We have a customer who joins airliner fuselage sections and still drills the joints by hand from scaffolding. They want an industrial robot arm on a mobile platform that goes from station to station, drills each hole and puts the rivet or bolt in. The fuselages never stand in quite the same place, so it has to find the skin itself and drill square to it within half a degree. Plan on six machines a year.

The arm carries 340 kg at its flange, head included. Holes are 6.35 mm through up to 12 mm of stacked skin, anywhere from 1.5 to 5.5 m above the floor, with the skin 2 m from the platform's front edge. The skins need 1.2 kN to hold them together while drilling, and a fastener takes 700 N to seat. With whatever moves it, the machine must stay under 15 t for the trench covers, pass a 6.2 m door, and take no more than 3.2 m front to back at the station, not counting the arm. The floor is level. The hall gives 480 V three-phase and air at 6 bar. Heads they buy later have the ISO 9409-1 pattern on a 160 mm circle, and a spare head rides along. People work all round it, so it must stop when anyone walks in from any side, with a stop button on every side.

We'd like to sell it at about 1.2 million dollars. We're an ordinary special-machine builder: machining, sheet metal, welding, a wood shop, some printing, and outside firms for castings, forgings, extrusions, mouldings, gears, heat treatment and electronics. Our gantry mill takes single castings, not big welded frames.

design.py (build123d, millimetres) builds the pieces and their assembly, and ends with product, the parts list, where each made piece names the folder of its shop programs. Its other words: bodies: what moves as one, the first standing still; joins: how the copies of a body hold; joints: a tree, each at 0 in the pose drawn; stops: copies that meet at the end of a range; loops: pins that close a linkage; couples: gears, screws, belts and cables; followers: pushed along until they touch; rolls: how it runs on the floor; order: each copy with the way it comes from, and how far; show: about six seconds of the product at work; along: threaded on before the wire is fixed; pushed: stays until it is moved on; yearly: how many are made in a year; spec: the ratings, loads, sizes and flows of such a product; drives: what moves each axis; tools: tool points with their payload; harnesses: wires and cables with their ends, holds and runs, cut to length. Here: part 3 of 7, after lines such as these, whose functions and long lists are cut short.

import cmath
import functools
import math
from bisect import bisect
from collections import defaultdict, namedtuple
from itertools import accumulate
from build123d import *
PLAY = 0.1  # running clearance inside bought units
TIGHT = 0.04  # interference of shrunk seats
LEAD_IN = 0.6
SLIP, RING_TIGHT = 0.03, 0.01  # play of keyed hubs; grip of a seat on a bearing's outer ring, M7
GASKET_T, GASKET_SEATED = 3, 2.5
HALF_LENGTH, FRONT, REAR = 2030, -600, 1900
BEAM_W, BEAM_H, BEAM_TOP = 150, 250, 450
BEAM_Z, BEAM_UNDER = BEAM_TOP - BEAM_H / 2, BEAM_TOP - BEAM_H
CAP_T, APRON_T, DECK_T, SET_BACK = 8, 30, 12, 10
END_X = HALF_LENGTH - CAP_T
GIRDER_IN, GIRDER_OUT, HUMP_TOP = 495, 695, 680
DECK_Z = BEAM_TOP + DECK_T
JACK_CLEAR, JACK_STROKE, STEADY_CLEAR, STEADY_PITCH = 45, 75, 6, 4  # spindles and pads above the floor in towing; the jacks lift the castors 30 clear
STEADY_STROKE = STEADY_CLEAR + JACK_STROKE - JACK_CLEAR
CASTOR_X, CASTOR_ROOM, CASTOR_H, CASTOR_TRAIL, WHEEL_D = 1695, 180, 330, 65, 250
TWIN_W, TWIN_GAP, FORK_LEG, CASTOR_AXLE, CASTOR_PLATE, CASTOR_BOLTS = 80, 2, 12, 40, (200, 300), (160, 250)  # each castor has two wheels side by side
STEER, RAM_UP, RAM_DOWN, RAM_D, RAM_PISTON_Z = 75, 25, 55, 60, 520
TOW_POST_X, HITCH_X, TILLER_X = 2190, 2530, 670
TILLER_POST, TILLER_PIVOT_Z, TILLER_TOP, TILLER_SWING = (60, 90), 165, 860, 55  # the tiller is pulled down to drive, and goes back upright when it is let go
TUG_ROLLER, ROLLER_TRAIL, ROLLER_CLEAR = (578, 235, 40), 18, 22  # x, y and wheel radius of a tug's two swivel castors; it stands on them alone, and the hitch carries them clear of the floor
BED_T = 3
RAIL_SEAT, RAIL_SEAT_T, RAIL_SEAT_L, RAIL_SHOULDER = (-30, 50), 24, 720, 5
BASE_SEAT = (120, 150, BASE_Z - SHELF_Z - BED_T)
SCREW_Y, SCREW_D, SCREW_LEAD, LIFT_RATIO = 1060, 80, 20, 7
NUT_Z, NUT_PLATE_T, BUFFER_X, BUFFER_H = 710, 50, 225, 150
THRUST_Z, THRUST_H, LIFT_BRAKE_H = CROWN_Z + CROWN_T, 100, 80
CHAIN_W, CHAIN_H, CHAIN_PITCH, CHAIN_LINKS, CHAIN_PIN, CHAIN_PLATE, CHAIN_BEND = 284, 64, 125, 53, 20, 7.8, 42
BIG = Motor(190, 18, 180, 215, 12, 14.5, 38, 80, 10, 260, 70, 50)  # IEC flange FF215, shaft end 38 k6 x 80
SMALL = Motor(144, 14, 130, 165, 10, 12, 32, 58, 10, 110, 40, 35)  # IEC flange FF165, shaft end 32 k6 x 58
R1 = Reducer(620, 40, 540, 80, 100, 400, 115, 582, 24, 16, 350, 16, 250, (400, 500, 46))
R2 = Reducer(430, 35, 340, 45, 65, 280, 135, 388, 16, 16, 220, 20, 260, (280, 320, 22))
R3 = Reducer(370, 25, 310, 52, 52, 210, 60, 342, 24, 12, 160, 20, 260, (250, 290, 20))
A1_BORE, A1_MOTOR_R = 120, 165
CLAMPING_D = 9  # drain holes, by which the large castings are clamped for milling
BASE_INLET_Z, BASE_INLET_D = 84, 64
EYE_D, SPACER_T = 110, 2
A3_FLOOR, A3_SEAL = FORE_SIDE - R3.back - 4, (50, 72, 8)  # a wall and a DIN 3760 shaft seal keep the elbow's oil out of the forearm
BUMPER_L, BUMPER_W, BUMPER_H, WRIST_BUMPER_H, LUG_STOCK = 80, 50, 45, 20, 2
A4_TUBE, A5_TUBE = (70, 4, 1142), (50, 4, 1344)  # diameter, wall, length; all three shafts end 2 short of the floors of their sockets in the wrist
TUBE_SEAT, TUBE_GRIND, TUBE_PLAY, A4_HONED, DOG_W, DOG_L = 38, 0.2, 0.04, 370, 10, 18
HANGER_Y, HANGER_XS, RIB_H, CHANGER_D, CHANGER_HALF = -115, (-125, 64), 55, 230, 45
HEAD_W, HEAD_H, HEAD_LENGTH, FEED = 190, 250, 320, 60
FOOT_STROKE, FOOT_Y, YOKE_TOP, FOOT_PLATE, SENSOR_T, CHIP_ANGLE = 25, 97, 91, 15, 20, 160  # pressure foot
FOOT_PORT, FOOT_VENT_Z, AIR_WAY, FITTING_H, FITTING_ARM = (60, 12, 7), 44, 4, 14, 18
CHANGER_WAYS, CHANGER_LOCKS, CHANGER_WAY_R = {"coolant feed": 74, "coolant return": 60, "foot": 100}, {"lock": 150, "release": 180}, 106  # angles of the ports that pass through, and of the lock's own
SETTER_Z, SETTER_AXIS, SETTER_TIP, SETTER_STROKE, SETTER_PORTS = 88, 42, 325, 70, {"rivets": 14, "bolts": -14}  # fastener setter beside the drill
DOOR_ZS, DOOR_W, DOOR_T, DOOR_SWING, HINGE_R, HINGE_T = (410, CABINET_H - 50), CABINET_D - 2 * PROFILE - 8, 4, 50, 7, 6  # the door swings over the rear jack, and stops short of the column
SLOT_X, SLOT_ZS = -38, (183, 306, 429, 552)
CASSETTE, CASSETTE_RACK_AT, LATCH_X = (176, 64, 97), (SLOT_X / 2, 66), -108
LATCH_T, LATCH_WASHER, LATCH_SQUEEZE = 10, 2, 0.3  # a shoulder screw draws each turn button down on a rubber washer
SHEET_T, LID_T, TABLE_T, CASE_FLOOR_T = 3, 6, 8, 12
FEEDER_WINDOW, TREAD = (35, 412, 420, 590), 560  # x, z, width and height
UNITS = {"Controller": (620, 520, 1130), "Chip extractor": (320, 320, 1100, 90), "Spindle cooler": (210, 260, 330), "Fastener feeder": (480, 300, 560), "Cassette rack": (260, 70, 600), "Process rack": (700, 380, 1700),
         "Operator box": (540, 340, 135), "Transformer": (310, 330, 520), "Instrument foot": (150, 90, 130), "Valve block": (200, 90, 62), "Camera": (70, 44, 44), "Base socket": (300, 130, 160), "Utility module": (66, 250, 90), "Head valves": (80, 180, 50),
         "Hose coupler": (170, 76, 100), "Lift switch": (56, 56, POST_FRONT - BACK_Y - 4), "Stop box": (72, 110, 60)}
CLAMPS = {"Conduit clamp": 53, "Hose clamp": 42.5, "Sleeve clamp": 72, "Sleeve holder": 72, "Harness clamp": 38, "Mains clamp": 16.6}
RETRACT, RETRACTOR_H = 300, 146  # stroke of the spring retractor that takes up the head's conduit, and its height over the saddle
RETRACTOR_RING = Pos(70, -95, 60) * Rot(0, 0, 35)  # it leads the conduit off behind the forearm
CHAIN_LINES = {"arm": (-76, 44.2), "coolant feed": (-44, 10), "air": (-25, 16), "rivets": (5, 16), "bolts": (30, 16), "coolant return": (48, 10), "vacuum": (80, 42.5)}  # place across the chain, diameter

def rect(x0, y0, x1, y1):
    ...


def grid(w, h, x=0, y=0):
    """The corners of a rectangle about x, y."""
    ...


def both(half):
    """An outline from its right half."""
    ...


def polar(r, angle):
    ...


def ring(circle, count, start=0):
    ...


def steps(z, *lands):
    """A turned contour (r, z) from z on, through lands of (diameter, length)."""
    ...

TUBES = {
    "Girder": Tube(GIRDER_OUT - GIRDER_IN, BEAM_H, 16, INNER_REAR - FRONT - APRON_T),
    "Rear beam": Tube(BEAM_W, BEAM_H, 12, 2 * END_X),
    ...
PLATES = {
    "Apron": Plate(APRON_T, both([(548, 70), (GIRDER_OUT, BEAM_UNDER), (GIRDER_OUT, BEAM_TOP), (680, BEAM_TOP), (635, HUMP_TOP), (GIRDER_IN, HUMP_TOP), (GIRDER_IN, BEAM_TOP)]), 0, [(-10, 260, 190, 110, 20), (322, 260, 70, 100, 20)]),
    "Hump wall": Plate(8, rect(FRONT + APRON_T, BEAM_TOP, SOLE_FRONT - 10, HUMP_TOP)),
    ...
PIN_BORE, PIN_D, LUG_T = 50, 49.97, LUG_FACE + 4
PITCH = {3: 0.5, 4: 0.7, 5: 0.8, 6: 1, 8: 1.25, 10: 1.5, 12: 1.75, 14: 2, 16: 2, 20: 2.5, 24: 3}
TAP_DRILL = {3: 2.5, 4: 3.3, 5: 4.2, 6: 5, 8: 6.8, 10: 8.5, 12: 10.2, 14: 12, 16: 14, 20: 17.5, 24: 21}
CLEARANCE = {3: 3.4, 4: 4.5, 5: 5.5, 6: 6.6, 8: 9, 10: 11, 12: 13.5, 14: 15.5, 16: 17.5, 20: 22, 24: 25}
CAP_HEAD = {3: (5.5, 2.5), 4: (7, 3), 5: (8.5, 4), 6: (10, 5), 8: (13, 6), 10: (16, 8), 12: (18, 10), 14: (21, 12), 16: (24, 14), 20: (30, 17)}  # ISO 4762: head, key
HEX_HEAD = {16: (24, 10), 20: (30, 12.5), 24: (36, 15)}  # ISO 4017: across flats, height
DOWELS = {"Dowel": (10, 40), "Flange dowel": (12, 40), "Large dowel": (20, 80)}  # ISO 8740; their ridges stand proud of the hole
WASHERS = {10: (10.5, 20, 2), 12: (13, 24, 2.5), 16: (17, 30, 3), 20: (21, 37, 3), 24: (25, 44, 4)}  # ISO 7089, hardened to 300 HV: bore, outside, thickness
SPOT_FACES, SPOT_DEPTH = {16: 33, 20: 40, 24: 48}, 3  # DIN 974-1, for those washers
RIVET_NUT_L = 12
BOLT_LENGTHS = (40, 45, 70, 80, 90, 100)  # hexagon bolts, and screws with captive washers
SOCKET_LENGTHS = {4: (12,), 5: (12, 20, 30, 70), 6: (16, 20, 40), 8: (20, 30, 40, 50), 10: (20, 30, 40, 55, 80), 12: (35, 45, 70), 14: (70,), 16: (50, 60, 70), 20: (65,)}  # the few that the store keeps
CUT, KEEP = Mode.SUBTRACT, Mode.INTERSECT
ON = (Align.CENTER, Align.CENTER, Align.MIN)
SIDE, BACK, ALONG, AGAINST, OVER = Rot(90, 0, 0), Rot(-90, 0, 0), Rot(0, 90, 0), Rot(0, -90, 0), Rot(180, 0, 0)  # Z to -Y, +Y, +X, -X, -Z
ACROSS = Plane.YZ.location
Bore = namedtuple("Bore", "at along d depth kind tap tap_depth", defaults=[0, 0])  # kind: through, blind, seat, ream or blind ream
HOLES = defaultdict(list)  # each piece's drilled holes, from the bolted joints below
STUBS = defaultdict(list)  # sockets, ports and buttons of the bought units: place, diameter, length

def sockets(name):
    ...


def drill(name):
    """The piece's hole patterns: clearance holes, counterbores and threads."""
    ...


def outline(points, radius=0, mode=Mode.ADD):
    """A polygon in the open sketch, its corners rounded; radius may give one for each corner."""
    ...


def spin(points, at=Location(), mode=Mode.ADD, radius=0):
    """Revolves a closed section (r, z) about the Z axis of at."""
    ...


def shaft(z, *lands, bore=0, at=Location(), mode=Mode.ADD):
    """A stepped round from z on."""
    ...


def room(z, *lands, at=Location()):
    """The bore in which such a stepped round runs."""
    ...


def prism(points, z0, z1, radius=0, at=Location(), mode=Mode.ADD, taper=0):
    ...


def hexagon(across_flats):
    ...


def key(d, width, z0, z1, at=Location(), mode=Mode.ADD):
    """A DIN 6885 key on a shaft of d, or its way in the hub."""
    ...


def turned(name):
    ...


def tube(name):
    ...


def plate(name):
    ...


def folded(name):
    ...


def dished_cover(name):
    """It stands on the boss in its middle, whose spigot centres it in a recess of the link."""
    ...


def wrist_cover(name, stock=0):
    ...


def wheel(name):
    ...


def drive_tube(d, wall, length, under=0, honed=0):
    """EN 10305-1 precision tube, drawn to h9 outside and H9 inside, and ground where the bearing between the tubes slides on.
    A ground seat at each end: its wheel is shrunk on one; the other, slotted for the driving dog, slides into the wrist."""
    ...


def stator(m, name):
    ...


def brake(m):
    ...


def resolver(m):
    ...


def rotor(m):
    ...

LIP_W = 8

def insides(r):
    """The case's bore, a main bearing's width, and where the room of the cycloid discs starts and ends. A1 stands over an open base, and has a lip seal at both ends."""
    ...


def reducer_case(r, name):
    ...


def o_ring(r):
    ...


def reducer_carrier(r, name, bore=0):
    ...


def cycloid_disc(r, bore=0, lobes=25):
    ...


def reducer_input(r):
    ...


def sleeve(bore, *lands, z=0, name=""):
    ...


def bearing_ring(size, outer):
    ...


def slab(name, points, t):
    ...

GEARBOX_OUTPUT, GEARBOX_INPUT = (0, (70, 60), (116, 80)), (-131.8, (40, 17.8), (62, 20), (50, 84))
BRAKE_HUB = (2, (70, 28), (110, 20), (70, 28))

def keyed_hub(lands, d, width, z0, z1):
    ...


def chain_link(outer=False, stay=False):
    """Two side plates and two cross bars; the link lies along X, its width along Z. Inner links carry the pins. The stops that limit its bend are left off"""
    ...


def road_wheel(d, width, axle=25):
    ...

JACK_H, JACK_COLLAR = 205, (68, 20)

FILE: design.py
def make_jack():
    with BuildPart() as part:
        prism(grid(150, 190), 0, 20, 10)
        prism(grid(124, 110), 20, 150, 14)
        shaft(150, (150, 40), (110, JACK_H - 190))
        shaft(-88, (64, 176), at=Pos(0, -30, 90) * ALONG)
        prism(hexagon(24), -110, 110, at=Pos(0, -30, 90) * ALONG)  # ends of the worm, for a ratchet spanner
        room(0, (60, 170 - JACK_STROKE), (JACK_COLLAR[0], JACK_COLLAR[1] + JACK_STROKE))
        drill("Jack")
    return part.part


def make_jack_spindle():
    with BuildPart() as part:
        shaft(JACK_CLEAR - BEAM_TOP, (70, 80), (60, BEAM_TOP + 90 - JACK_CLEAR), JACK_COLLAR)
        fillet(part.edges().group_by(Axis.Z)[0], 12)
    return part.part


def make_jack_cap():
    """The oiler's stem on the left jacks, with its lock nut and cap."""
    with BuildPart() as part:
        shaft(JACK_H, (45, 101), (36, 77), (58, 17))
        prism(hexagon(66), JACK_H + 101, JACK_H + 151)
    return part.part


def make_steady_screw():
    with BuildPart() as part:
        shaft(-425, (24 + TIGHT, 15), (36, 520 + STEADY_STROKE), (50, 12), (36, 123 - STEADY_STROKE), (130, 16))
        for spot in ring(74, 3):
            shaft(240, (34, 30), at=Pos(spot), mode=CUT)
    return part.part


KINGPIN, RAM_FOOT, RAM_PISTON, ROLLER_STEM = (270, (90, 20), (RAM_D, 16)), (306, 338), (72, 20), (114, (24, 12), (40, 10))


TILLER_HUB = (-80, (24, 35), TILLER_POST, (24, 35))


def make_tiller_post():
    with BuildPart() as part:
        prism(grid(*TILLER_POST), 0, TILLER_TOP - TILLER_PIVOT_Z, 8)
        shaft(*TILLER_HUB, at=SIDE)
        sockets("Tiller post")
    return part.part


def make_tug():
    x, y, r = TUG_ROLLER
    with BuildPart() as part:
        prism([(-205, 110), (90, 110), (90, 305), (-165, 305), (-205, 215)], -215, 215, 8, SIDE)
        prism([(100, -220), (100, 220), (-90, 220), (-210, 80), (-210, -80), (-90, -220)], 0, 400, mode=KEEP)
        spin([(0, 0), (260, 0), (260, 255), (184, 305), (0, 305)], mode=KEEP)
        prism([(52, 250), (90, 250), (90, 520), (70, 520), (52, 335)], -215, 215, 8, SIDE)
        prism([(85, 95), (115, 45), (490, 45), (490, 598), (85, 598)], -270, 270, 10, SIDE)
        prism(rect(105, -250, 400, 250), 535, 600, 20, mode=CUT)
        prism(grid(26, 90, 440), 585, 600, 12, mode=CUT)  # hand hole of the lid
        prism(rect(480, -190, 585, 190), 275, 550, 14)
        prism(grid(44, 70, 535, -90), 549, 554, 6)  # battery gauge
        prism(rect(480, -110, 760, 110), 110, 200, 30)
        for side in (-1, 1):
            prism([(430, 30), (655, 30), (672, 140), (640, 172), (500, 172), (480, 80)], -side * 170, -side * 300, 6, SIDE)
            shaft(0, (2 * (r + ROLLER_TRAIL + 4), ROLLER_STEM[0] + 1), at=Pos(x, side * y), mode=CUT)
            room(*ROLLER_STEM, at=Pos(x, side * y))
            prism(grid(250, 16, 285, side * 270), 508, 514, mode=CUT)  # vent of the battery
        for z, d in ((440, 22), (315, 26)):  # key switch and charging socket
            shaft(-198, (d, 396), at=Pos(525, 0, z) * SIDE)
        room(*KINGPIN)
        ends = [[tuple(Vector(x, side * 10).rotate(Axis.Z, side * STEER))[:2] for x in (0, 76)] for side in (-1, 1)]
        prism([*ends[0], polar(84, -38), (84, 0), polar(84, 38), *ends[1][::-1]], KINGPIN[0] - PLAY, KINGPIN[0] + 20 + PLAY, mode=CUT)
        pivot, half = Pos(TILLER_X, 0, TILLER_PIVOT_Z) * SIDE, TILLER_POST[0] / 2
        for turn in (0, -TILLER_SWING):
            prism(rect(-half, 0, half, 150), -TILLER_POST[1] / 2 - PLAY, TILLER_POST[1] / 2 + PLAY, at=pivot * Rot(0, 0, turn), mode=CUT)
        room(*TILLER_HUB, at=pivot)
        prism(grid(WHEEL_D + 20, 121, -15), 0, WHEEL_D + 12, mode=CUT)
        shaft(-80, (25, 160), at=Pos(-15, 0, WHEEL_D / 2) * SIDE)
    return part.part


def make_tug_fork():
    axle = ROLLER_CLEAR + TUG_ROLLER[2]
    with BuildPart() as part:
        prism([(ROLLER_TRAIL - 18, axle - 18), (ROLLER_TRAIL + 18, axle - 18), (30, ROLLER_STEM[0]), (-30, ROLLER_STEM[0])], -22, 22, 5, SIDE)
        prism(grid(200, 33), 0, ROLLER_STEM[0] - 8, mode=CUT)
        shaft(-24, (25, 48), at=Pos(ROLLER_TRAIL, 0, axle) * SIDE)
        shaft(*ROLLER_STEM)
    return part.part


def make_tug_ram():
    """The tug's pump feeds it through the kingpin; its oil ways are left off"""
    with BuildPart() as part:
        shaft(*KINGPIN)
        prism(rect(0, -10, 70, 10), KINGPIN[0], KINGPIN[0] + 20)  # steering stop
        prism(rect(-125, -40, 0, 40), *RAM_FOOT, 10)
        shaft(RAM_FOOT[0], (96, RAM_FOOT[1] - RAM_FOOT[0]), (RAM_D, RAM_PISTON_Z - RAM_FOOT[1]), RAM_PISTON)
        key(RAM_D, 14, RAM_FOOT[1], RAM_PISTON_Z)
    return part.part


def make_tug_hitch():
    gland = RAM_FOOT[1] + RAM_UP + 2
    with BuildPart() as part:
        shaft(gland, (96, 12), (84, 90), (96, 12), (84, 88), (96, 12), (84, 73), (24, 14))
        prism(rect(-140, 10, 0, 30), 385, 600)
        room(gland, (RAM_D, RAM_PISTON_Z - RAM_DOWN - gland), (RAM_PISTON[0], RAM_DOWN + RAM_PISTON[1] + RAM_UP))
        key(RAM_D, 14 + PLAY, gland, RAM_PISTON_Z, mode=CUT)
        drill("Tug hitch")
    return part.part

def make_tiller_head():
    with BuildPart() as part:
        prism(both([(95, 10), (135, 70), (125, 185)]), -14, 14, 30, ACROSS)
        prism(both([(82, 36), (108, 76), (101, 160)]), -14, 14, 14, ACROSS, CUT)
        prism(grid(66, 84), 0, 190, 16)
        sockets("Tiller head")
    return part.part


def dome(d, h):
    with BuildPart() as part:
        Cylinder(d / 2, h, align=ON)
        fillet(part.edges().group_by(Axis.Z)[-1], min(d, h) / 3)
    return part.part


# ================================================================ bought: head and deck units
def unit(name, w, d, h, radius=8, lug=24):
    """A housed unit on a foot plate that stands out at two sides."""
    with BuildPart() as part:
        prism(grid(w, d), 0, h, radius)
        chamfer(part.edges().group_by(Axis.Z)[-1], radius / 2)
        prism(grid(w, d + 2 * lug), 0, 6, 4)
        sockets(name)
        drill(name)
    return part.part


QUILL, SPINDLE = (-150, (84, 20), (70, 145)), (-60, (40, 30), (24, 145))


def make_drill_unit():
    with BuildPart() as part:
        prism(grid(140, 150), -280, 0, 24)
        shaft(-250, (70, 190), at=Pos(0, 84))
        shaft(0, (79.97, 8))
        room(QUILL[0], (84, 20 + FEED), (70, 100))
        prism(rect(-11, -121, 11, FEED - 99), 0, 80, 10, SIDE, CUT)
        sockets("Drill unit")
        drill("Drill unit")
    return part.part


def make_quill():
    with BuildPart() as part:
        shaft(*QUILL)
        room(*SPINDLE)
        sockets("Quill")
    return part.part


def make_spindle():
    with BuildPart() as part:
        spin([(0, SPINDLE[0]), *steps(*SPINDLE, (6.35, 78)), (0, 195)])
    return part.part


FOOT_PISTON, FOOT_GUIDES = (8, (40, 14), (16, YOKE_TOP - 34)), (-43, 43)


def make_foot_cylinder():
    with BuildPart() as part:
        prism(grid(120, 54), 0, YOKE_TOP - 22, 4)
        room(FOOT_PISTON[0], (40, 14 + FOOT_STROKE), (16, 40))
        for x in FOOT_GUIDES:
            room(0, (16 - PLAY, YOKE_TOP), at=Pos(x, 0))
        shaft(FOOT_PISTON[0] - 4, (34, 4), mode=CUT)  # air space behind the piston
        sockets("Foot cylinder")
        for z in (FOOT_PORT[2], FOOT_VENT_Z):
            shaft(8, (AIR_WAY, 70), at=Pos(0, FOOT_PORT[1], z) * ALONG, mode=CUT)
        drill("Foot cylinder")
    return part.part


def make_foot_yoke():
    with BuildPart() as part:
        prism(grid(118, 44), YOKE_TOP - 12, YOKE_TOP, 4)
        shaft(*FOOT_PISTON)
        for x in FOOT_GUIDES:
            shaft(2, (16, YOKE_TOP - 14), at=Pos(x, 0))
        drill("Foot yoke")
    return part.part


SETTER_RAM = (-100, (44, 16), (14, SETTER_TIP + 60), (18, 24))


def make_setter():
    """An air cylinder with a barrel along X. Its injector takes a fastener from either tube and lays it before the ram; those ways are left off"""
    axis = Pos(0, 0, SETTER_AXIS) * ALONG
    with BuildPart() as part:
        prism(rect(-135, -28, 120, 28), 0, 8, 4)
        prism(rect(-110, -28, 10, 28), 8, SETTER_AXIS + 28, 4)
        shaft(10, (36, SETTER_TIP - 45), at=axis)
        prism(rect(190, -26, 260, 26), SETTER_AXIS - 22, SETTER_AXIS + 66, 6)
        room(SETTER_RAM[0], (44, 16 + SETTER_STROKE), (14, SETTER_TIP), at=axis)
        key(14, 5 + PLAY, 0, 200, axis, CUT)
        sockets("Setter")
        drill("Setter")
    return part.part


def make_setter_ram():
    axis = Pos(0, 0, SETTER_AXIS) * ALONG
    with BuildPart() as part:
        shaft(*SETTER_RAM, at=axis)
        key(14, 5, 10, 110, axis)
    return part.part


def make_utility_module():
    """Three blocks on one rail: fasteners and vacuum, data, coolant and air."""
    w, d, h = UNITS["Utility module"]
    with BuildPart() as part:
        prism(grid(w, d + 48), 0, 6, 4)
        prism(grid(w - 16, d - 8), 6, h - 24)
        with BuildSketch(Plane.XY.offset(6)):
            with GridLocations(0, (d + 10) / 3, 1, 3):
                RectangleRounded(w, (d - 20) / 3, 5)
        extrude(amount=h - 6)
        chamfer(part.edges().group_by(Axis.Z)[-1], 3)
        sockets("Utility module")
        drill("Utility module")
    return part.part


def make_module_coupler():
    with BuildPart() as part:
        prism(hexagon(27), 0, 8)
        shaft(8, (20, 4), (26, 12), (18, 4))
    return part.part


def make_head_valves():
    w, d, h = UNITS["Head valves"]
    with BuildPart() as part:
        prism(grid(w, d + 48), 0, 6, 4)
        prism(grid(w, d), 6, h - 14, 3)
        with BuildSketch(Plane.XY.offset(h - 14)):  # a slice for each valve and its coil
            with GridLocations(w / 2, d / 8, 2, 8):
                RectangleRounded(w / 2 - 5, d / 8 - 4, 2)
        extrude(amount=14)
        sockets("Head valves")
        drill("Head valves")
    return part.part


def push_in(*arms):
    """A swivelling push-in fitting on an M8 stud."""
    with BuildPart() as part:
        shaft(-6, (8, 6), (11, FITTING_H - 6))
        prism(hexagon(12), 0, 5, at=Rot(0, 0, 30))
        prism(grid(12, 12), FITTING_H - 6, FITTING_H + 6, 2)
        for way in arms:
            shaft(0, (11, FITTING_ARM), at=Pos(0, 0, FITTING_H) * way)
        for way in arms:
            shaft(0, (AIR_WAY, FITTING_ARM), at=Pos(0, 0, FITTING_H) * way, mode=CUT)
        shaft(-6, (AIR_WAY + 0.5, FITTING_H + 9), mode=CUT)
    return part.part


def make_air_tee():
    return push_in(SIDE, BACK)


def make_air_elbow():
    return push_in(BACK)


def changer_half(name, joint, *lands):
    """Coolant and the foot's air go in at the rim and cross the joint face; the seals there, and the lock with its ways, are left off"""
    with BuildPart() as part:
        shaft(0, *lands, bore=60)
        for angle in CHANGER_WAYS.values():
            at = Rot(0, 0, angle) * Pos(CHANGER_WAY_R, 0, CHANGER_HALF / 2)
            shaft(0, (AIR_WAY, CHANGER_D / 2), at=at * ALONG, mode=CUT)
            shaft(-3, (AIR_WAY + 1, CHANGER_HALF), at=at * joint, mode=CUT)
        drill(name)
    return part.part


def make_transformer():
    with BuildPart() as part:
        add(unit("Transformer", 310, 330, 520))
        prism(grid(324, 344), 520, 532, 4)
        with BuildSketch(Plane.YZ, mode=Mode.PRIVATE) as louvres:
            for k in range(12):
                outline([(-164, 60 + 30 * k), (-176, 60 + 30 * k), (-164, 80 + 30 * k)])
        for x in (-105, 35):
            extrude(Pos(x, 0) * Plane.YZ.location * louvres.sketch_local, 70, dir=(1, 0, 0))
    return part.part


def make_scanner():
    with BuildPart() as part:
        prism(grid(130, 130), 0, 70, 25)
        spin([(0, 70), (58, 70), (46, 125), (56, 125), (56, 140), (0, 140)])
        sockets("Scanner")
        drill("Scanner")
    return part.part


def block(x0, x1, d, z0, z1, radius):
    with BuildPart() as part:
        prism(rect(x0, -d / 2, x1, d / 2), z0, z1)
        fillet(part.edges(), radius)
    return part.part


def clamp(name):
    """A conduit clamp on a foot for two screws; the conduit runs along X."""
    bore = CLAMPS[name]
    with BuildPart() as part:
        prism(grid(36, bore + 56), 0, 8, 5)
        shaft(-18, (bore + 20, 36), bore=bore, at=Pos(0, 0, bore / 2 + 14) * ALONG)
        drill(name)
    return part.part


RETRACTOR_ROD = (-RETRACT - 20, (44, 20), (25, RETRACT + 60))


def make_retractor():
    """A tube along X with a coil spring inside, which draws the rod in."""
    axis = Pos(0, 0, RETRACTOR_H) * ALONG
    with BuildPart() as part:
        prism(grid(100, 80), 0, 10, 8)
        prism(grid(90, 16), 10, RETRACTOR_H - 24)
        shaft(-640, (76, 130), (56, 550), at=axis)
        room(RETRACTOR_ROD[0], (44, 20 + RETRACT), (25, 60), at=axis)
        key(25, 8 + PLAY, 0, 60, axis, CUT)
        drill("Retractor")
    return part.part


def make_retractor_rod():
    axis, bore, ring_at = Pos(0, 0, RETRACTOR_H) * ALONG, CLAMPS["Conduit clamp"], RETRACTOR_RING.position
    with BuildPart() as part:
        shaft(*RETRACTOR_ROD, at=axis)
        key(25, 8, -RETRACT, 50, axis)
        shaft(44, (44, 36), at=axis)
        prism([(-14, RETRACTOR_H + 12), (14, RETRACTOR_H - 12), (ring_at.Y + 14, ring_at.Z - 12), (ring_at.Y - 14, ring_at.Z + 12)], 60, 76, at=ACROSS)
        shaft(-18, (bore + 20, 36), at=RETRACTOR_RING * ALONG)
        shaft(-60, (bore, 120), at=RETRACTOR_RING * ALONG, mode=CUT)
    return part.part


def make_tie_mount():
    with BuildPart() as part:
        prism(rect(-24, -8, 10, 8), 0, 8, 2)
        prism(grid(8, 16), 2, 5, mode=CUT)
        drill("Tie mount")
    return part.part


def make_strain_relief():
    with BuildPart() as part:
        prism(grid(CHAIN_W, 30), 0, CHAIN_H + 1, 3)
        for x, d in CHAIN_LINES.values():
            shaft(-15, (d, 30), at=Pos(x, 0, CHAIN_H / 2) * SIDE, mode=CUT)
        drill("Strain relief")
    return part.part


def make_board_pillar():
    with BuildPart() as part:
        prism(hexagon(5.5), 0, 12)
        shaft(-6, (3, 6))
        shaft(5, (3, 7), mode=CUT)
    return part.part


def grooved_pin(d, length):
    with BuildPart() as part:
        shaft(0, (d + TIGHT, length))
        chamfer(part.edges().filter_by(GeomType.CIRCLE), LEAD_IN)
    return part.part


def make_dowel():
    return grooved_pin(*DOWELS["Dowel"])


def make_flange_dowel():
    return grooved_pin(*DOWELS["Flange dowel"])


def make_large_dowel():
    return grooved_pin(*DOWELS["Large dowel"])


def make_shoulder_screw():
    with BuildPart() as part:
        shaft(-27, (20, 27), (24.95, 45), (36, 16))
        prism(hexagon(12), 51, 61, mode=CUT)
    return part.part


def make_latch_screw():
    shoulder = LATCH_WASHER - LATCH_SQUEEZE + LATCH_T
    with BuildPart() as part:
        shaft(-9, (5, 9), (5.97, shoulder), (13, 4.5))
        prism(hexagon(3), shoulder + 2, shoulder + 4.5, mode=CUT)
    return part.part


def make_cassette():
    """Its face looks along Z, and has a finger pull."""
    w, h, depth = CASSETTE
    with BuildPart() as part:
        prism(grid(w, h), -depth, 0, 5)
        prism(grid(w - 56, h - 20, 12), -8, 0, 4, mode=CUT)
        prism(grid(8, h - 20, 12), -8, 0)
    return part.part


def make_cassette_rack():
    with BuildPart() as part:
        add(unit("Cassette rack", *UNITS["Cassette rack"]))
        for z in SLOT_ZS:
            at = Pos(SLOT_X - CASSETTE_RACK_AT[0], -PLATES["Slot frame"].t - CASSETTE_RACK_AT[1], z) * SIDE
            prism(grid(CASSETTE[0] + 2 * PLAY, CASSETTE[1] + 2 * PLAY), -CASSETTE[2], 0, 5, at, CUT)
    return part.part


def knuckles(*spans):
    for z, length in spans:
        shaft(z, (2 * HINGE_R, length), at=HINGE_AXIS)


HINGE_AXIS = Pos(0, 0, HINGE_R) * BACK


def make_hinge_base():
    """The leaf on the frame, with the pin and the two lugs that stop the door."""
    with BuildPart() as part:
        prism(rect(-36, -30, -HINGE_R - 1, 30), 0, HINGE_T, 3)
        for y in (-30, 12):
            prism(rect(-14, y, 0, y + 18), 0.5, HINGE_T)
            stop = [tuple(Vector(x, 1).rotate(Axis.Z, -DOOR_SWING))[:2] for x in (0, 18)]
            prism([*stop, (-6, -17), (-12, 2)], y, y + 18, at=HINGE_AXIS)
        knuckles((-30, 18), (12, 18))
        shaft(-30, (6, 60), at=HINGE_AXIS)
        drill("Hinge base")
    return part.part


def make_hinge_leaf():
    with BuildPart() as part:
        prism(rect(HINGE_R + 1, -30, 40, 30), 0, HINGE_T, 3)
        prism(rect(0, PLAY - 12, 14, 12 - PLAY), 0.5, HINGE_T)
        knuckles((PLAY - 12, 24 - 2 * PLAY))
        room(-30, (6, 60), at=HINGE_AXIS)
        drill("Hinge leaf")
    return part.part


def make_door_handle():
    with BuildPart() as part:
        prism(rect(-110, 0, 110, 45), -9, 9, 6, ACROSS)
        prism(rect(-90, -20, 90, 30), -9, 9, 10, ACROSS, CUT)
        drill("Door handle")
    return part.part


def make_tread_plate():
    with BuildPart() as part:
        prism(grid(TREAD, TREAD), 0, 4, 10)
        with BuildSketch(Plane.XY.offset(4)):
            with Locations(*[Pos(50 * i - 225, 50 * j - 225) * Rot(0, 0, 45 * (-1) ** (i + j)) for i in range(10) for j in range(10)]):
                SlotOverall(46, 12)
        extrude(amount=2)
        drill("Tread plate")
    return part.part


def make_fastener_feeder():
    w, d, h = UNITS["Fastener feeder"]
    with BuildPart() as part:
        add(unit("Fastener feeder", w, d, h))
        for x in (-w / 4, w / 4):  # sorting bowls
            spin([(0, h), (60, h), (60, h + 30), (105, h + 70), (105, h + 130), (99, h + 130), (99, h + 74), (0, h + 74)], Pos(x, 0))
        prism(grid(w - 60, h - 160, 0, h / 2 + 40), d / 2 - 3, d / 2, 10, SIDE, CUT)
    return part.part


def make_blanking_plug():
    with BuildPart() as part:
        shaft(-10, (CLAMPING_D, 10))
    return part.part


def make_oil_plug():
    with BuildPart() as part:
        shaft(-12, (16, 12), (22, 4))
        prism(hexagon(8), -4, 4, mode=CUT)
    return part.part


def make_hose_union():
    with BuildPart() as part:  # the bores of unions and of the units' ports are left off
        shaft(-12, (24, 12), (25, 22))
        prism(hexagon(30), 0, 8)
    return part.part


def make_eye_bolt():
    with BuildPart() as part:
        shaft(-17, (10, 17), (25, 8))
        with Locations(Pos(0, 0, 24) * SIDE):
            Torus(17.5, 5)
    return part.part


def make_eye_nut():
    with BuildPart() as part:
        prism(hexagon(16), 0, 8.4)
        shaft(0, (10, 8.4), mode=CUT)
    return part.part


def screw(d, length, head="ISO4762"):
    with BuildPart() as part:
        spin([(0, -length), (d / 2 - LEAD_IN, -length), (d / 2, LEAD_IN - length), (d / 2, 0), (0, 0)])
        if head == "ISO4017":
            prism(hexagon(HEX_HEAD[d][0]), 0, HEX_HEAD[d][1])
        elif head == "ISO4026":
            prism(hexagon(d / 2), -0.6 * d, 0, mode=CUT)
        else:
            r, socket = CAP_HEAD[d][0] / 2, CAP_HEAD[d][1]
            spin([(0, 0), (r, 0), (r, 0.9 * d), (r - 0.1 * d, d), (0, d)])
            prism(hexagon(socket), 0.45 * d, d, mode=CUT)
    return part.part


def combi_screw(d, length, head):
    """A screw whose thread is rolled after its washer is put on, so that the washer is captive."""
    bore, outside, t = WASHERS[d]
    with BuildPart() as part:
        add(screw(d, length, head))
        shaft(-t, (outside, t), bore=bore)
    return part.part


# ================================================================ the pieces that the tables and families above describe
def make_girder():
    return tube("Girder")


def make_tie_beam():
    return tube("Tie beam")


def make_keel():
    return tube("Keel")


def make_apron():
    return plate("Apron")


def make_rear_beam():
    return tube("Rear beam")


def make_outrigger():
    return tube("Outrigger")


def make_jack_pad():
    return plate("Jack pad")


def make_outrigger_cap():
    return plate("Outrigger cap")


def make_right_front_beam():
    return tube("Right front beam")


def make_cross_beam():
    return tube("Cross beam")


def make_end_beam():
    return tube("End beam")


def make_beam_cap():
    return plate("Beam cap")


def make_castor_pad():
    return plate("Castor pad")


def make_right_deck():
    return plate("Right deck")


def make_hump_wall():
    return plate("Hump wall")


def make_hump():
    return folded("Hump")


def make_left_front_beam():
    return tube("Left front beam")


def make_left_deck():
    return plate("Left deck")


def make_castor_wheel():
    return road_wheel(WHEEL_D, TWIN_W, CASTOR_AXLE)


def make_steady_nut():
    return sleeve(36, (120, 14), (64, 96), name="Steady nut")


def make_foot_pad():
    with BuildPart() as part:
        spin([(12, 0), (70, 0), (70, 10), (35, 26), (35, 130), (19, 130), (19, 34), (12, 34)])
    return part.part


def make_cover_gasket():
    return plate("Cover gasket")


def make_large_cover():
    return plate("Large cover")


def make_small_cover():
    return plate("Small cover")


def make_corner_post():
    return plate("Corner post")


def make_scanner_roof():
    return plate("Scanner roof")


def make_scanner_hood():
    return folded("Scanner hood")


def make_tow_flange():
    return plate("Tow flange")


def make_tow_stub():
    return tube("Tow stub")


def make_tow_post():
    return tube("Tow post")


def make_tow_arm():
    return plate("Tow arm")


def make_column_sole():
    return plate("Column sole")


def make_lower_right_post():
    return tube("Lower right post")


def make_post_cap():
    return plate("Post cap")


def make_lower_stay():
    return plate("Lower stay")


def make_column_tie():
    return tube("Column tie")


def make_lower_left_post():
    return tube("Lower left post")


def make_upper_right_post():
    return tube("Upper right post")


def make_post_flange():
    return plate("Post flange")


def make_post_lid():
    return plate("Post lid")


def make_upper_stay():
    return plate("Upper stay")


def make_upper_left_post():
    return tube("Upper left post")


def make_stop_plate():
    return plate("Stop plate")


def make_crown_ledge():
    return plate("Crown ledge")


def make_lift_buffer():
    return sleeve(0, (100, BUFFER_H), name="Lift buffer")


def make_foot_bearing():
    return sleeve(50 + PLAY, (160, 16), (96, 24), name="Foot bearing")


def make_carriage_plate():
    return plate("Carriage plate")


def make_shelf():
    return plate("Shelf")


def make_nut_plate():
    return plate("Nut plate")


def make_shelf_rib():
    return tube("Shelf rib")


def make_rib_cap():
    return plate("Rib cap")


def make_shelf_gusset():
    return plate("Shelf gusset")


def make_nut_gusset():
    return plate("Nut gusset")


def make_shelf_tie():
    return tube("Shelf tie")


def make_shelf_horn():
    return folded("Shelf horn")


def make_chain_arm():
    return plate("Chain arm")


def make_chain_plate():
    return plate("Chain plate")


def make_ball_nut():
    return sleeve(SCREW_D + 2 * PLAY, (190, 25), (125, 145), z=-25, name="Ball nut")


def make_safety_nut():
    return sleeve(SCREW_D + 1, (125, 65), z=-90)


def make_rail_bedding():
    return slab("Rail bedding", rect(RAIL_SEAT[0] + 5, -RAIL_SEAT_L / 2, RAIL_SEAT[1], RAIL_SEAT_L / 2), BED_T)


def make_block_bedding():
    return slab("Block bedding", grid(100, 150), BED_T)


def make_base_bedding():
    return slab("Base bedding", grid(*BASE_SEAT[:2]), BED_T)


def make_base_seat():
    return slab("Base seat", grid(*BASE_SEAT[:2]), BASE_SEAT[2])


def make_lift_switch():
    return unit("Lift switch", *UNITS["Lift switch"])


def make_stop_box():
    return unit("Stop box", *UNITS["Stop box"])


def make_stop_mushroom():
    return dome(40, 18)


def make_force_sensor():
    return sleeve(46, (116, SENSOR_T), name="Force sensor")


def make_nose_pad():
    return sleeve(28, (44, 5))


def make_crown_plate():
    return plate("Crown plate")


def make_thrust_housing():
    return turned("Thrust housing")


def make_thrust_ring():
    return turned("Thrust ring")


def make_bearing_thrust_inner():
    return bearing_ring("Thrust", False)


def make_bearing_thrust_outer():
    return bearing_ring("Thrust", True)


def make_lock_nut():
    return sleeve(60, (76, 3), (90, 21))


def make_lift_brake_hub():
    return keyed_hub(BRAKE_HUB, 40, 12, 0, LIFT_BRAKE_H)


def make_lift_gearbox_output():
    return keyed_hub(GEARBOX_OUTPUT, 40, 12, 0, 84)


def make_lift_gearbox_input():
    return keyed_hub(GEARBOX_INPUT, BIG.shaft + SLIP, BIG.key, -BIG.length - 1, 0)


def make_large_stator():
    return stator(BIG, "Large stator")


def make_large_brake():
    return brake(BIG)


def make_large_resolver():
    return resolver(BIG)


def make_large_rotor():
    return rotor(BIG)


def make_basket_foot():
    return folded("Basket foot")


def make_basket_bar():
    return plate("Basket bar")


def make_a1_reducer_case():
    return reducer_case(R1, "A1 reducer case")


def make_a1_reducer_carrier():
    return reducer_carrier(R1, "A1 reducer carrier", A1_BORE)


def make_a1_reducer_input():
    return reducer_input(R1)


def make_a1_main_bearing():
    return sleeve(R1.bearing[0] + 2 * PLAY, insides(R1)[:2])


def make_a1_lip_seal():
    return sleeve(R1.bearing[0], (R1.bearing[1], LIP_W))


def make_a1_o_ring():
    return o_ring(R1)


def make_a1_cycloid_disc():
    return cycloid_disc(R1, A1_BORE)


def make_a2_reducer_case():
    return reducer_case(R2, "A2 reducer case")


def make_a2_reducer_carrier():
    return reducer_carrier(R2, "A2 reducer carrier")


def make_a2_reducer_input():
    return reducer_input(R2)


def make_a2_main_bearing():
    return sleeve(R2.bearing[0] + 2 * PLAY, insides(R2)[:2])


def make_a2_lip_seal():
    return sleeve(R2.bearing[0], (R2.bearing[1], LIP_W))


def make_a2_o_ring():
    return o_ring(R2)


def make_a2_cycloid_disc():
    return cycloid_disc(R2)


def make_balance_bracket():
    return plate("Balance bracket")


def make_trunnion_pin():
    return turned("Trunnion pin")


def make_horn_pin():
    return turned("Horn pin")


def make_a3_reducer_case():
    return reducer_case(R3, "A3 reducer case")


def make_a3_reducer_carrier():
    return reducer_carrier(R3, "A3 reducer carrier")


def make_a3_reducer_input():
    return reducer_input(R3)


def make_a3_main_bearing():
    return sleeve(R3.bearing[0] + 2 * PLAY, insides(R3)[:2])


def make_a3_lip_seal():
    return sleeve(R3.bearing[0], (R3.bearing[1], LIP_W))


def make_a3_o_ring():
    return o_ring(R3)


def make_a3_cycloid_disc():
    return cycloid_disc(R3)


def make_extension():
    return turned("Extension")


def make_a4_housing():
    return turned("A4 housing")


def make_throat_cover():
    return plate("Throat cover")


def make_a3_input_seal():
    return sleeve(A3_SEAL[0], (A3_SEAL[1] + TIGHT, A3_SEAL[2]))


def make_bearing_5010_inner():
    return bearing_ring("5010", False)


def make_bearing_5010_outer():
    return bearing_ring("5010", True)


def make_pivot_spacer():
    return sleeve(PIN_BORE + PLAY, (62, SPACER_T))


def make_axis_buffer():
    with BuildPart() as part:
        prism(grid(BUMPER_L, BUMPER_W), 0, BUMPER_H, 4)
        drill("Axis buffer")
    return part.part


def make_wrist_buffer():
    return sleeve(0, (25, WRIST_BUMPER_H), name="Wrist buffer")


def make_dog_washer():
    return sleeve(25 + PLAY, (44, 4))


def make_bearing_6012_inner():
    return bearing_ring("6012", False)


def make_bearing_6012_outer():
    return bearing_ring("6012", True)


def make_wrist_trunnion():
    return turned("Wrist trunnion")


def make_bearing_6004_inner():
    return bearing_ring("6004", False)


def make_bearing_6004_outer():
    return bearing_ring("6004", True)


def make_bearing_61905_inner():
    return bearing_ring("61905", False)


def make_bearing_61905_outer():
    return bearing_ring("61905", True)


def make_bearing_6710_inner():
    return bearing_ring("6710", False)


def make_bearing_6710_outer():
    return bearing_ring("6710", True)


def make_bearing_retainer():
    return plate("Bearing retainer")


def make_a4_wheel():
    return wheel("A4 wheel")


def make_a4_tube():
    return drive_tube(*A4_TUBE, honed=A4_HONED)


def make_bearing_61812_inner():
    return bearing_ring("61812", False)


def make_bearing_61812_outer():
    return bearing_ring("61812", True)


def make_a5_wheel():
    return wheel("A5 wheel")


def make_a5_tube():
    return drive_tube(*A5_TUBE, under=TUBE_PLAY)


def make_wrist_stator():
    return stator(SMALL, "Wrist stator")


def make_wrist_brake():
    return brake(SMALL)


def make_wrist_resolver():
    return resolver(SMALL)


def make_wrist_rotor():
    return rotor(SMALL)


def make_tool_flange():
    return turned("Tool flange")


def make_head_beam():
    return plate("Head beam")


def make_head_hanger():
    return plate("Head hanger")


def make_head_rib():
    return plate("Head rib")


def make_changer_master():
    return changer_half("Changer master", Location(), (CHANGER_D, CHANGER_HALF - 4), (CHANGER_D - 6, 4))


def make_changer_tool():
    return changer_half("Changer tool", OVER, (CHANGER_D, CHANGER_HALF))


def make_head_back():
    return plate("Head back")


def make_head_front():
    return plate("Head front")


def make_nose():
    return turned("Nose")


def make_head_side():
    return plate("Head side")


def make_camera():
    return unit("Camera", *UNITS["Camera"])


def make_dress_plate():
    return plate("Dress plate")


def make_valve_block():
    return unit("Valve block", *UNITS["Valve block"])


def make_conduit_clamp():
    return clamp("Conduit clamp")


def make_hose_clamp():
    return clamp("Hose clamp")


def make_sleeve_clamp():
    return clamp("Sleeve clamp")


def make_nose_arm():
    return plate("Nose arm")


def make_sleeve_holder():
    return clamp("Sleeve holder")


def make_forearm_saddle():
    return plate("Forearm saddle")


def make_mains_clamp():
    return clamp("Mains clamp")


def make_grommet():
    return sleeve(14, (25, 10), (30, 3), z=-10)


def make_inlet_grommet():
    return sleeve(BASE_INLET_D - 14, (BASE_INLET_D, 72), z=-72)


def make_harness_clamp():
    return clamp("Harness clamp")


def make_harness_anchor():
    return plate("Harness anchor")


def make_glide_liner():
    return plate("Glide liner")


def make_converter_gasket():
    return plate("Converter gasket")


def make_converter_lid():
    return plate("Converter lid")


def make_base_socket():
    return unit("Base socket", *UNITS["Base socket"])


def make_rack_rail():
    return tube("Rack rail")


def make_rack_sill():
    return tube("Rack sill")


def make_rack_post():
    return tube("Rack post")


def make_rack_head():
    return tube("Rack head")


def make_rack_rung():
    return tube("Rack rung")


def make_rack_purlin():
    return tube("Rack purlin")


def make_rack_diagonal():
    return tube("Rack diagonal")


def make_rack_leg():
    return tube("Rack leg")


def make_rack_foot():
    return plate("Rack foot")


def make_rack_brace():
    return tube("Rack brace")


def make_rack_rest():
    return plate("Rack rest")


def make_rack_cap():
    return plate("Rack cap")


def make_cabinet_floor():
    return plate("Cabinet floor")


def make_cabinet_post():
    return tube("Cabinet post")


def make_cabinet_jamb():
    return tube("Cabinet jamb")


def make_cabinet_rail():
    return tube("Cabinet rail")


def make_cabinet_rung():
    return tube("Cabinet rung")


def make_cabinet_roof():
    return plate("Cabinet roof")


def make_process_rack():
    return unit("Process rack", *UNITS["Process rack"])


def make_rear_panel():
    return plate("Rear panel")


def make_top_panel():
    return plate("Top panel")


def make_cabinet_door():
    return plate("Cabinet door")


def make_door_pane():
    return plate("Door pane")


def make_tall_panel():
    return plate("Tall panel")


def make_side_panel():
    return plate("Side panel")


def make_stand_foot():
    return plate("Stand foot")


def make_transformer_leg():
    return tube("Transformer leg")


def make_transformer_table():
    return folded("Transformer table")


def make_magazine_leg():
    return tube("Magazine leg")


def make_magazine_floor():
    return plate("Magazine floor")


def make_magazine_case():
    return folded("Magazine case")


def make_magazine_roof():
    return plate("Magazine roof")


def make_rivet_nut_m5():
    return sleeve(0, (7 + TIGHT, RIVET_NUT_L), z=-RIVET_NUT_L, name="Rivet nut M5")


def make_magazine_door():
    return plate("Magazine door")


def make_slot_frame():
    return plate("Slot frame")


def make_slot_latch():
    return plate("Slot latch")


def make_spindle_cooler():
    return unit("Spindle cooler", *UNITS["Spindle cooler"])


def make_feeder_leg():
    return tube("Feeder leg")


def make_feeder_floor():
    return plate("Feeder floor")


def make_feeder_case():
    return folded("Feeder case")


def make_feeder_roof():
    return plate("Feeder roof")


def make_feeder_door():
    return plate("Feeder door")


def make_box_plate():
    return plate("Box plate")


def make_operator_box():
    """A terminal of aluminium profile, with grooved walls, bevelled corners and a cap at each end."""
    w, d, h = UNITS["Operator box"]
    with BuildPart() as part:
        prism(both([(d / 2, 0), (d / 2, h - 22), (d / 2 - 22, h)]), -w / 2, w / 2, 3, ACROSS)
        for side in (1, -1):
            prism(both([(d / 2 + 3, 0), (d / 2 + 3, h - 20), (d / 2 - 20, h + 3)]), side * (w / 2 - 24), side * w / 2, 3, ACROSS)
            for z in (22, h - 40):
                prism(grid(w - 48, 6, 0, side * d / 2), z, z + 5, mode=CUT)
        prism(grid(260, d - 90, 110), h - 3, h, 6, mode=CUT)  # screen
        prism(grid(w, d + 48), 0, 6, 4)
        sockets("Operator box")
        drill("Operator box")
    return part.part


def make_instrument_foot():
    return unit("Instrument foot", *UNITS["Instrument foot"])


def make_instrument_body():
    return block(-60, 170, 130, 130, 280, 6)


def make_instrument_back():
    with BuildPart() as part:
        add(block(-168, -60, 136, 130, 284, 14))
        shaft(60, (18, 11), at=Pos(-115, 0, 160) * SIDE)  # button
    return part.part


def make_instrument_hood():
    return block(170, 254, 160, 108, 304, 14)


def make_coupon_post():
    return tube("Coupon post")


def make_coupon_table():
    return plate("Coupon table")


def make_boom_post():
    return tube("Boom post")


def make_hose_boom():
    return tube("Hose boom")


def make_boom_gusset():
    return plate("Boom gusset")


def make_trough_foot():
    return plate("Trough foot")


def make_chain_trough():
    return folded("Chain trough")


def make_hose_coupler():
    w, d, h = UNITS["Hose coupler"]
    with BuildPart() as part:
        prism(grid(w, d), 0, h, 8)
        sockets("Hose coupler")
        drill("Hose coupler")
    return part.part


def make_trough_cover():
    return plate("Trough cover")


def make_stop_button():
    return dome(40, 18)


def make_controller():
    return unit("Controller", *UNITS["Controller"])


def make_chip_extractor():
    return unit("Chip extractor", *UNITS["Chip extractor"])


def make_tug_wheel():
    return road_wheel(WHEEL_D, 120)


def make_tug_roller():
    return road_wheel(2 * TUG_ROLLER[2], 32)


def make_tiller_button():
    return dome(62, 42)


def make_stop_dog():
    return plate("Stop dog")


def make_hump_pad():
    return plate("Hump pad")


def make_scanner_shelf():
    return plate("Scanner shelf")


def make_stop_gusset():
    return plate("Stop gusset")


def make_shelf_haunch():
    return plate("Shelf haunch")


def make_horn_gusset():
    return plate("Horn gusset")


def make_hanger_cheek():
    return plate("Hanger cheek")


def make_centring_plug():
    return turned("Centring plug")


def make_foot_plate():
    return plate("Foot plate")


def make_rack_bracket():
    return plate("Rack bracket")


def make_basket_mount():
    return folded("Basket mount")


def make_hose_bracket():
    return plate("Hose bracket")


def make_trough_batten():
    return plate("Trough batten")


def make_trough_skirt():
    return plate("Trough skirt")


def make_inner_link():
    return chain_link()


def make_outer_link():
    return chain_link(outer=True)


def make_stay_link():
    return chain_link(stay=True)


def make_chain_gallows():
    return plate("Chain gallows")


def make_gallows_cheek():
    return plate("Gallows cheek")


def make_boom_cap():
    return plate("Boom cap")


def make_latch_washer():
    return sleeve(6, (22, LATCH_WASHER))


def make_hinge_jamb():
    return tube("Hinge jamb")


def make_latch_post():
    return tube("Latch post")


def make_door_stop():
    return plate("Door stop")


def make_feeder_pane():
    return plate("Feeder pane")


def make_feeder_bezel():
    return plate("Feeder bezel")


def make_feeder_plate():
    return plate("Feeder plate")


def make_tall_docking_pin():
    return turned("Tall docking pin")


def make_short_docking_pin():
    return turned("Short docking pin")


def make_hub_cover():
    return dished_cover("Hub cover")


def make_elbow_cover():
    return dished_cover("Elbow cover")


def make_wrist_cover():
    return wrist_cover("Wrist cover")


def make_reducer_cover():
    return wrist_cover("Reducer cover")


def make_kick_plate():
    return plate("Kick plate")


# ================================================================ where each copy goes, in the order of assembly
AT, BODIES, JOINS, WELDED, FASTENERS, COMBI_SCREWS, ORDERS = defaultdict(list), defaultdict(list, frame=[]), [], set(), {}, {}, [[]]
LATCHES, CASSETTES = {}, {}
X, Y, Z = Vector(1, 0, 0), Vector(0, 1, 0), Vector(0, 0, 1)


def kind_of(copy):
    return copy.rpartition("-")[0]


def place_of(copy):
    return AT[kind_of(copy)][int(copy.rpartition("-")[2]) - 1]


def body_of(copy):
    return next(body for body, copies in BODIES.items() if copy in copies)


def xyz(vector, digits=3):
    return [round(v, digits) + 0.0 for v in vector]


def point(frame, *spot):
    return xyz((frame * Pos(*spot)).position if spot else frame.position)


def normal(frame):
    return Plane(frame).z_dir

def lay(piece, place, body="frame", **joins):
    """Names a copy, and notes its place, its body and what it is joined to."""
    AT[piece].append(place)
    copy = f"{piece}-{len(AT[piece])}"
    BODIES[body].append(copy)
    for how, others in joins.items():
        for other in [others] if isinstance(others, str) else others:
            JOINS.append([copy, other, how])
            if how == "weld":
                WELDED.update((piece, kind_of(other)))
    return copy


def fit(copies, way=Z, travel=400, then=None):
    ORDERS[-1].append({"put": list(copies), **({"path": [xyz(way * travel), xyz(then)]} if then else {"from": xyz(way, 6), "travel": travel})})
    return copies


def put(piece, place, body="frame", way=Z, travel=400, then=None, **joins):
    return fit([lay(piece, place, body, **joins)], way, travel, then)[0]


def begin_group():
    ORDERS.append([])


def end_group(name, way=Z, travel=400, then=None):
    group = ORDERS.pop()
    ORDERS[-1].append({"group": name, "steps": group})
    fit(["@" + name], way, travel, then)


def hole(copy, place, *size):
    """Gives the copy's piece a hole that runs down the Z axis of place."""
    own = place_of(copy).inverse() * place
    new = Bore(tuple(xyz(own.position)), tuple(xyz(-normal(own), 6)), *size)
    middle = lambda h: [a + b * h.depth / 2 for a, b in zip(h.at, h.along)]
    if all(math.dist(middle(new), middle(h)) > 0.3 for h in HOLES[kind_of(copy)]):
        HOLES[kind_of(copy)].append(new)


def tap(copy, place, d, engaged, wall=0):
    depth = math.ceil(engaged + 1.6 * PITCH[d])
    hole(copy, place, TAP_DRILL[d], *((wall, "through", d, wall) if wall else (math.ceil(depth + 2 * PITCH[d]), "blind", d, depth)))


def bolt(d, face, spots, through, into, wall=0, sunk=0, head="ISO4762", engaged=1.2, singly=False, lift=0, then=None, washers=False, cast=False):
    """Screws at spots on the Z side of face, through {copy: thickness}, into a blind thread or through a wall; sunk: depth of the counterbore; lift and then: their way out.
    into may be one nut for each spot; cast: each washer lies on a spot face. Socket screws are 12.9 and bolts 10.9; all go in with threadlocker."""
    intos = [into] * len(spots) if isinstance(into, str) else into
    under = sum(through.values()) - sunk - SPOT_DEPTH * cast
    grip = under + WASHERS[d][2] if washers else under
    length = next(v for v in (SOCKET_LENGTHS[d] if head == "ISO4762" and not washers else BOLT_LENGTHS) if v >= grip + min(engaged * d, wall or 99))
    name = f"{'Screw' if head == 'ISO4762' else 'Bolt'} M{d}x{length}"
    if washers:
        name = f"Combi {name[0].lower()}{name[1:]}"
    (COMBI_SCREWS if washers else FASTENERS)[name] = (d, length, head)
    for spot, into in zip(spots, intos):
        z = 0
        for copy, thickness in through.items():
            z += thickness
            hole(copy, face * Pos(*spot, z), CLEARANCE[d], thickness, "through")
        if sunk or cast:
            hole(copy, face * Pos(*spot, z), *((SPOT_FACES[d], SPOT_DEPTH) if cast else (CAP_HEAD[d][0] + 2, sunk)), "seat")
        tap(into, face * Pos(*spot), d, length - grip, wall)
    laid = [lay(name, face * Pos(*spot, grip), body_of(into)) for spot in spots]
    for some in [[one] for one in laid] if singly else [laid]:
        fit(some, normal(face), lift or length + sunk + 5, then)


def rivet_nuts(d, face, spots, sheet):
    """Threads for thin sheet; their upset collars are left off"""
    for spot in spots:
        hole(sheet, face * Pos(*spot), d + 2, SHEET_T, "through")
    return fit([lay(f"Rivet nut M{d}", face * Pos(*spot), crimp=sheet) for spot in spots], normal(face), 30)


def set_screw(hub, tip, wall, d=5, gap=-0.5):
    """A set screw through the wall of a hub; tip lies on the shaft, and the thread ends gap short of it."""
    length = 2 * d if wall > 10 else 6
    FASTENERS[name := f"Set screw M{d}x{length}"] = (d, length, "ISO4026")
    tap(hub, tip * Pos(0, 0, wall), d, wall, wall - gap)
    put(name, tip * Pos(0, 0, length), body_of(hub), normal(tip), wall + 5)


def gasket(name, face, spots, d, body):
    """A flat seal that its cover's screws squeeze by a sixth."""
    copy = put(name, face, body, normal(face), 100)
    for spot in spots:
        hole(copy, face * Pos(*spot, GASKET_T), CLEARANCE[d], GASKET_T, "through")
    return copy


def dowels(face, spots, through, into, wall=0, name="Dowel", lift=0, then=None):
    """Grooved pins, driven through {copy: thickness} into the piece under face."""
    d, length = DOWELS[name]
    for spot in spots:
        for copy, top in zip(through, accumulate(through.values())):
            hole(copy, face * Pos(*spot, top), d, through[copy], "ream")
        hole(into, face * Pos(*spot), d, *((wall, "ream") if wall else (length - top + 5, "blind ream")))
        put(name, face * Pos(*spot, top - length), body_of(into), normal(face), lift or length + 5, then, press=into)


def blind_dowels(face, spots, into, name="Flange dowel"):
    """Grooved pins that stand half out of face; the piece that is drawn down on them hides them."""
    d, length = DOWELS[name]
    for spot in spots:
        hole(into, face * Pos(*spot), d, length / 2 + 2, "blind ream")
    return [put(name, face * Pos(*spot, -length / 2), body_of(into), normal(face), length, press=into) for spot in spots]


def turn_button(name, face, on, wall):
    """A latch on the Z side of face, which stays where it is turned."""
    seated, way = LATCH_WASHER - LATCH_SQUEEZE, normal(face)
    tap(on, face, 5, 9, wall)
    washer, latch = put("Latch washer", face, way=way, travel=40), put("Slot latch", face * Pos(0, 0, seated), name, way, 40)
    hole(latch, face * Pos(0, 0, seated + LATCH_T), 6, LATCH_T, "ream")
    put("Latch screw", face, way=way, travel=40)
    LATCHES[name] = (face, [latch, washer])
    return name


def bedding(name, face, on):
    copy = lay(name, face, body_of(on), glue=on)
    ORDERS[-1].append({"put": [copy], "in_place": "poured"})
    return copy


def bumper(on, face):
    """A buffer on two screws, sunk to its steel base."""
    copy = put("Axis buffer", face, body_of(on), normal(face), 30)
    bolt(8, face, [(s * BUMPER_L / 4, 0) for s in SIDES], {copy: BUMPER_H}, on, sunk=BUMPER_H - 6, engaged=1.7)
    return copy


def mastering(*holes):
    """A reamed hole on each side of a joint. A gauge enters both at one angle only, at which the axis is zeroed"""
    for copy, place, *wall in holes:
        hole(copy, place, 6, *((*wall, "ream") if wall else (12, "blind ream")))


def pockets(copy, frame, r, d):
    """A ring of shallow pockets round a flange; its screws go in along the axis"""
    for k in range(4, 15):  # the mastering hole stands in place of the twelfth
        hole(copy, frame * Rot(0, 0, 30 * k) * Pos(r, 0) * ALONG, d, 1.5, "blind")


def oil_plug(on, face, wall):
    tap(on, face, 16, 12, wall)
    put("Oil plug", face, body_of(on), normal(face), 30)


def stub(copy, place, d, length=14):
    """A socket or port on a bought unit; gives its mouth."""
    own = place_of(copy).inverse() * place
    if all((own.position - p.position).length > 1 for p, *_ in STUBS[kind_of(copy)]):
        STUBS[kind_of(copy)].append((own, d, length))
    return {"on": copy, "at": point(place, 0, 0, length), "out": xyz(normal(place), 6), "row": xyz(Plane(place).x_dir, 6)}


def mount(piece, place, on, d=8, wall=0, sheet=False):
    """Sets a housed unit down and screws its foot plate on."""
    w, depth, *_ = UNITS[piece]
    spots = grid(w - 30, depth + 26) if w > 80 else [(0, s * (depth / 2 + 13)) for s in (-1, 1)]
    into = rivet_nuts(d, place, spots, on) if sheet else on
    copy = put(piece, place, body_of(on), normal(place), 150)
    bolt(d, place, spots, {copy: 6}, into, RIVET_NUT_L if sheet else wall, singly=True)
    return copy


def tie(on, place, wall):
    """A screwed mount for a cable tie; the cable runs along its X."""
    copy = put("Tie mount", place, body_of(on), normal(place), 20)
    bolt(5, place, [(-15, 0)], {copy: 8}, on, wall, 5.5)
    return copy


def on_deck(x, y, heading=90):
    return tie(*((rear_beam, Pos(x, y, BEAM_TOP)) if y > 1835 or abs(x) < GIRDER_OUT else (decks[1 if x > 0 else -1], Pos(x, y, DECK_Z) * Rot(0, 0, heading))), DECK_T)


def bearing(size, place, inner_body, outer_body, way, inner={}, outer={}, travel=200):
    return fit([lay(f"Bearing {size} inner", place, inner_body, **inner), lay(f"Bearing {size} outer", place, outer_body, **outer)], way, travel)


MOTORS = {}


def motor(axis, m, place, body, on, turn=0, wall=0, on_shaft=None):
    """A servomotor on its seat, bedded in flange sealant; turn aims its sockets, and on_shaft fits what goes in with it."""
    size, aimed = "Large" if m is BIG else "Wrist", place * Rot(0, 0, turn)
    parts = [lay(f"{size} {p}", aimed, body) for p in ("stator", "brake", "resolver")] + [lay(f"{size} rotor", place, f"{axis} rotor")]
    fit(parts, normal(place), 200)
    for spot in ring(m.circle, 4, 45):
        hole(parts[0], place * Pos(*spot, m.flange), m.hole, m.flange, "through")
    if on_shaft:
        on_shaft()
    bolt(m.screw, place, ring(m.circle, 4, 45), {parts[0]: m.flange}, on, wall)
    socket = lambda copy, z: {"on": copy, "at": point(aimed, m.square / 2 + 14, 0, z), "out": xyz(Plane(aimed).x_dir, 6), "row": xyz(normal(aimed), 6)}
    MOTORS[axis] = {"by": [parts[0], parts[3]], "power": socket(parts[1], m.stator + m.brake / 2), "signal": socket(parts[2], m.stator + m.brake + m.cap / 2)}
    return parts[3]


LENGTHWISE, UPRIGHT = Rot(0, 0, 90), Rot(0, -90, 0)  # a tube's X to +Y, to +Z
SIDES = (1, -1)

# ---------------------------------------------------------------- chassis, MIG welded
girders = {s: put("Girder", Pos(s * (GIRDER_IN + GIRDER_OUT) / 2, FRONT + APRON_T, BEAM_Z) * LENGTHWISE) for s in SIDES}
for y in (1050, 1450):
    put("Tie beam", Pos(-GIRDER_IN, y, BEAM_Z), weld=girders.values())
for y in (-240, 1300):
    put("Keel", Pos(-TUBES["Keel"].length / 2, y, BEAM_UNDER - 90), way=-Z, weld=girders.values())
apron = put("Apron", Pos(0, FRONT + APRON_T) * SIDE, way=-Y, weld=girders.values())
rear_beam = put("Rear beam", Pos(-END_X, REAR - BEAM_W / 2, BEAM_Z), way=Y, weld=girders.values())
outriggers, front_beams, end_beams, castor_pads, decks = {}, {}, {}, {}, {}
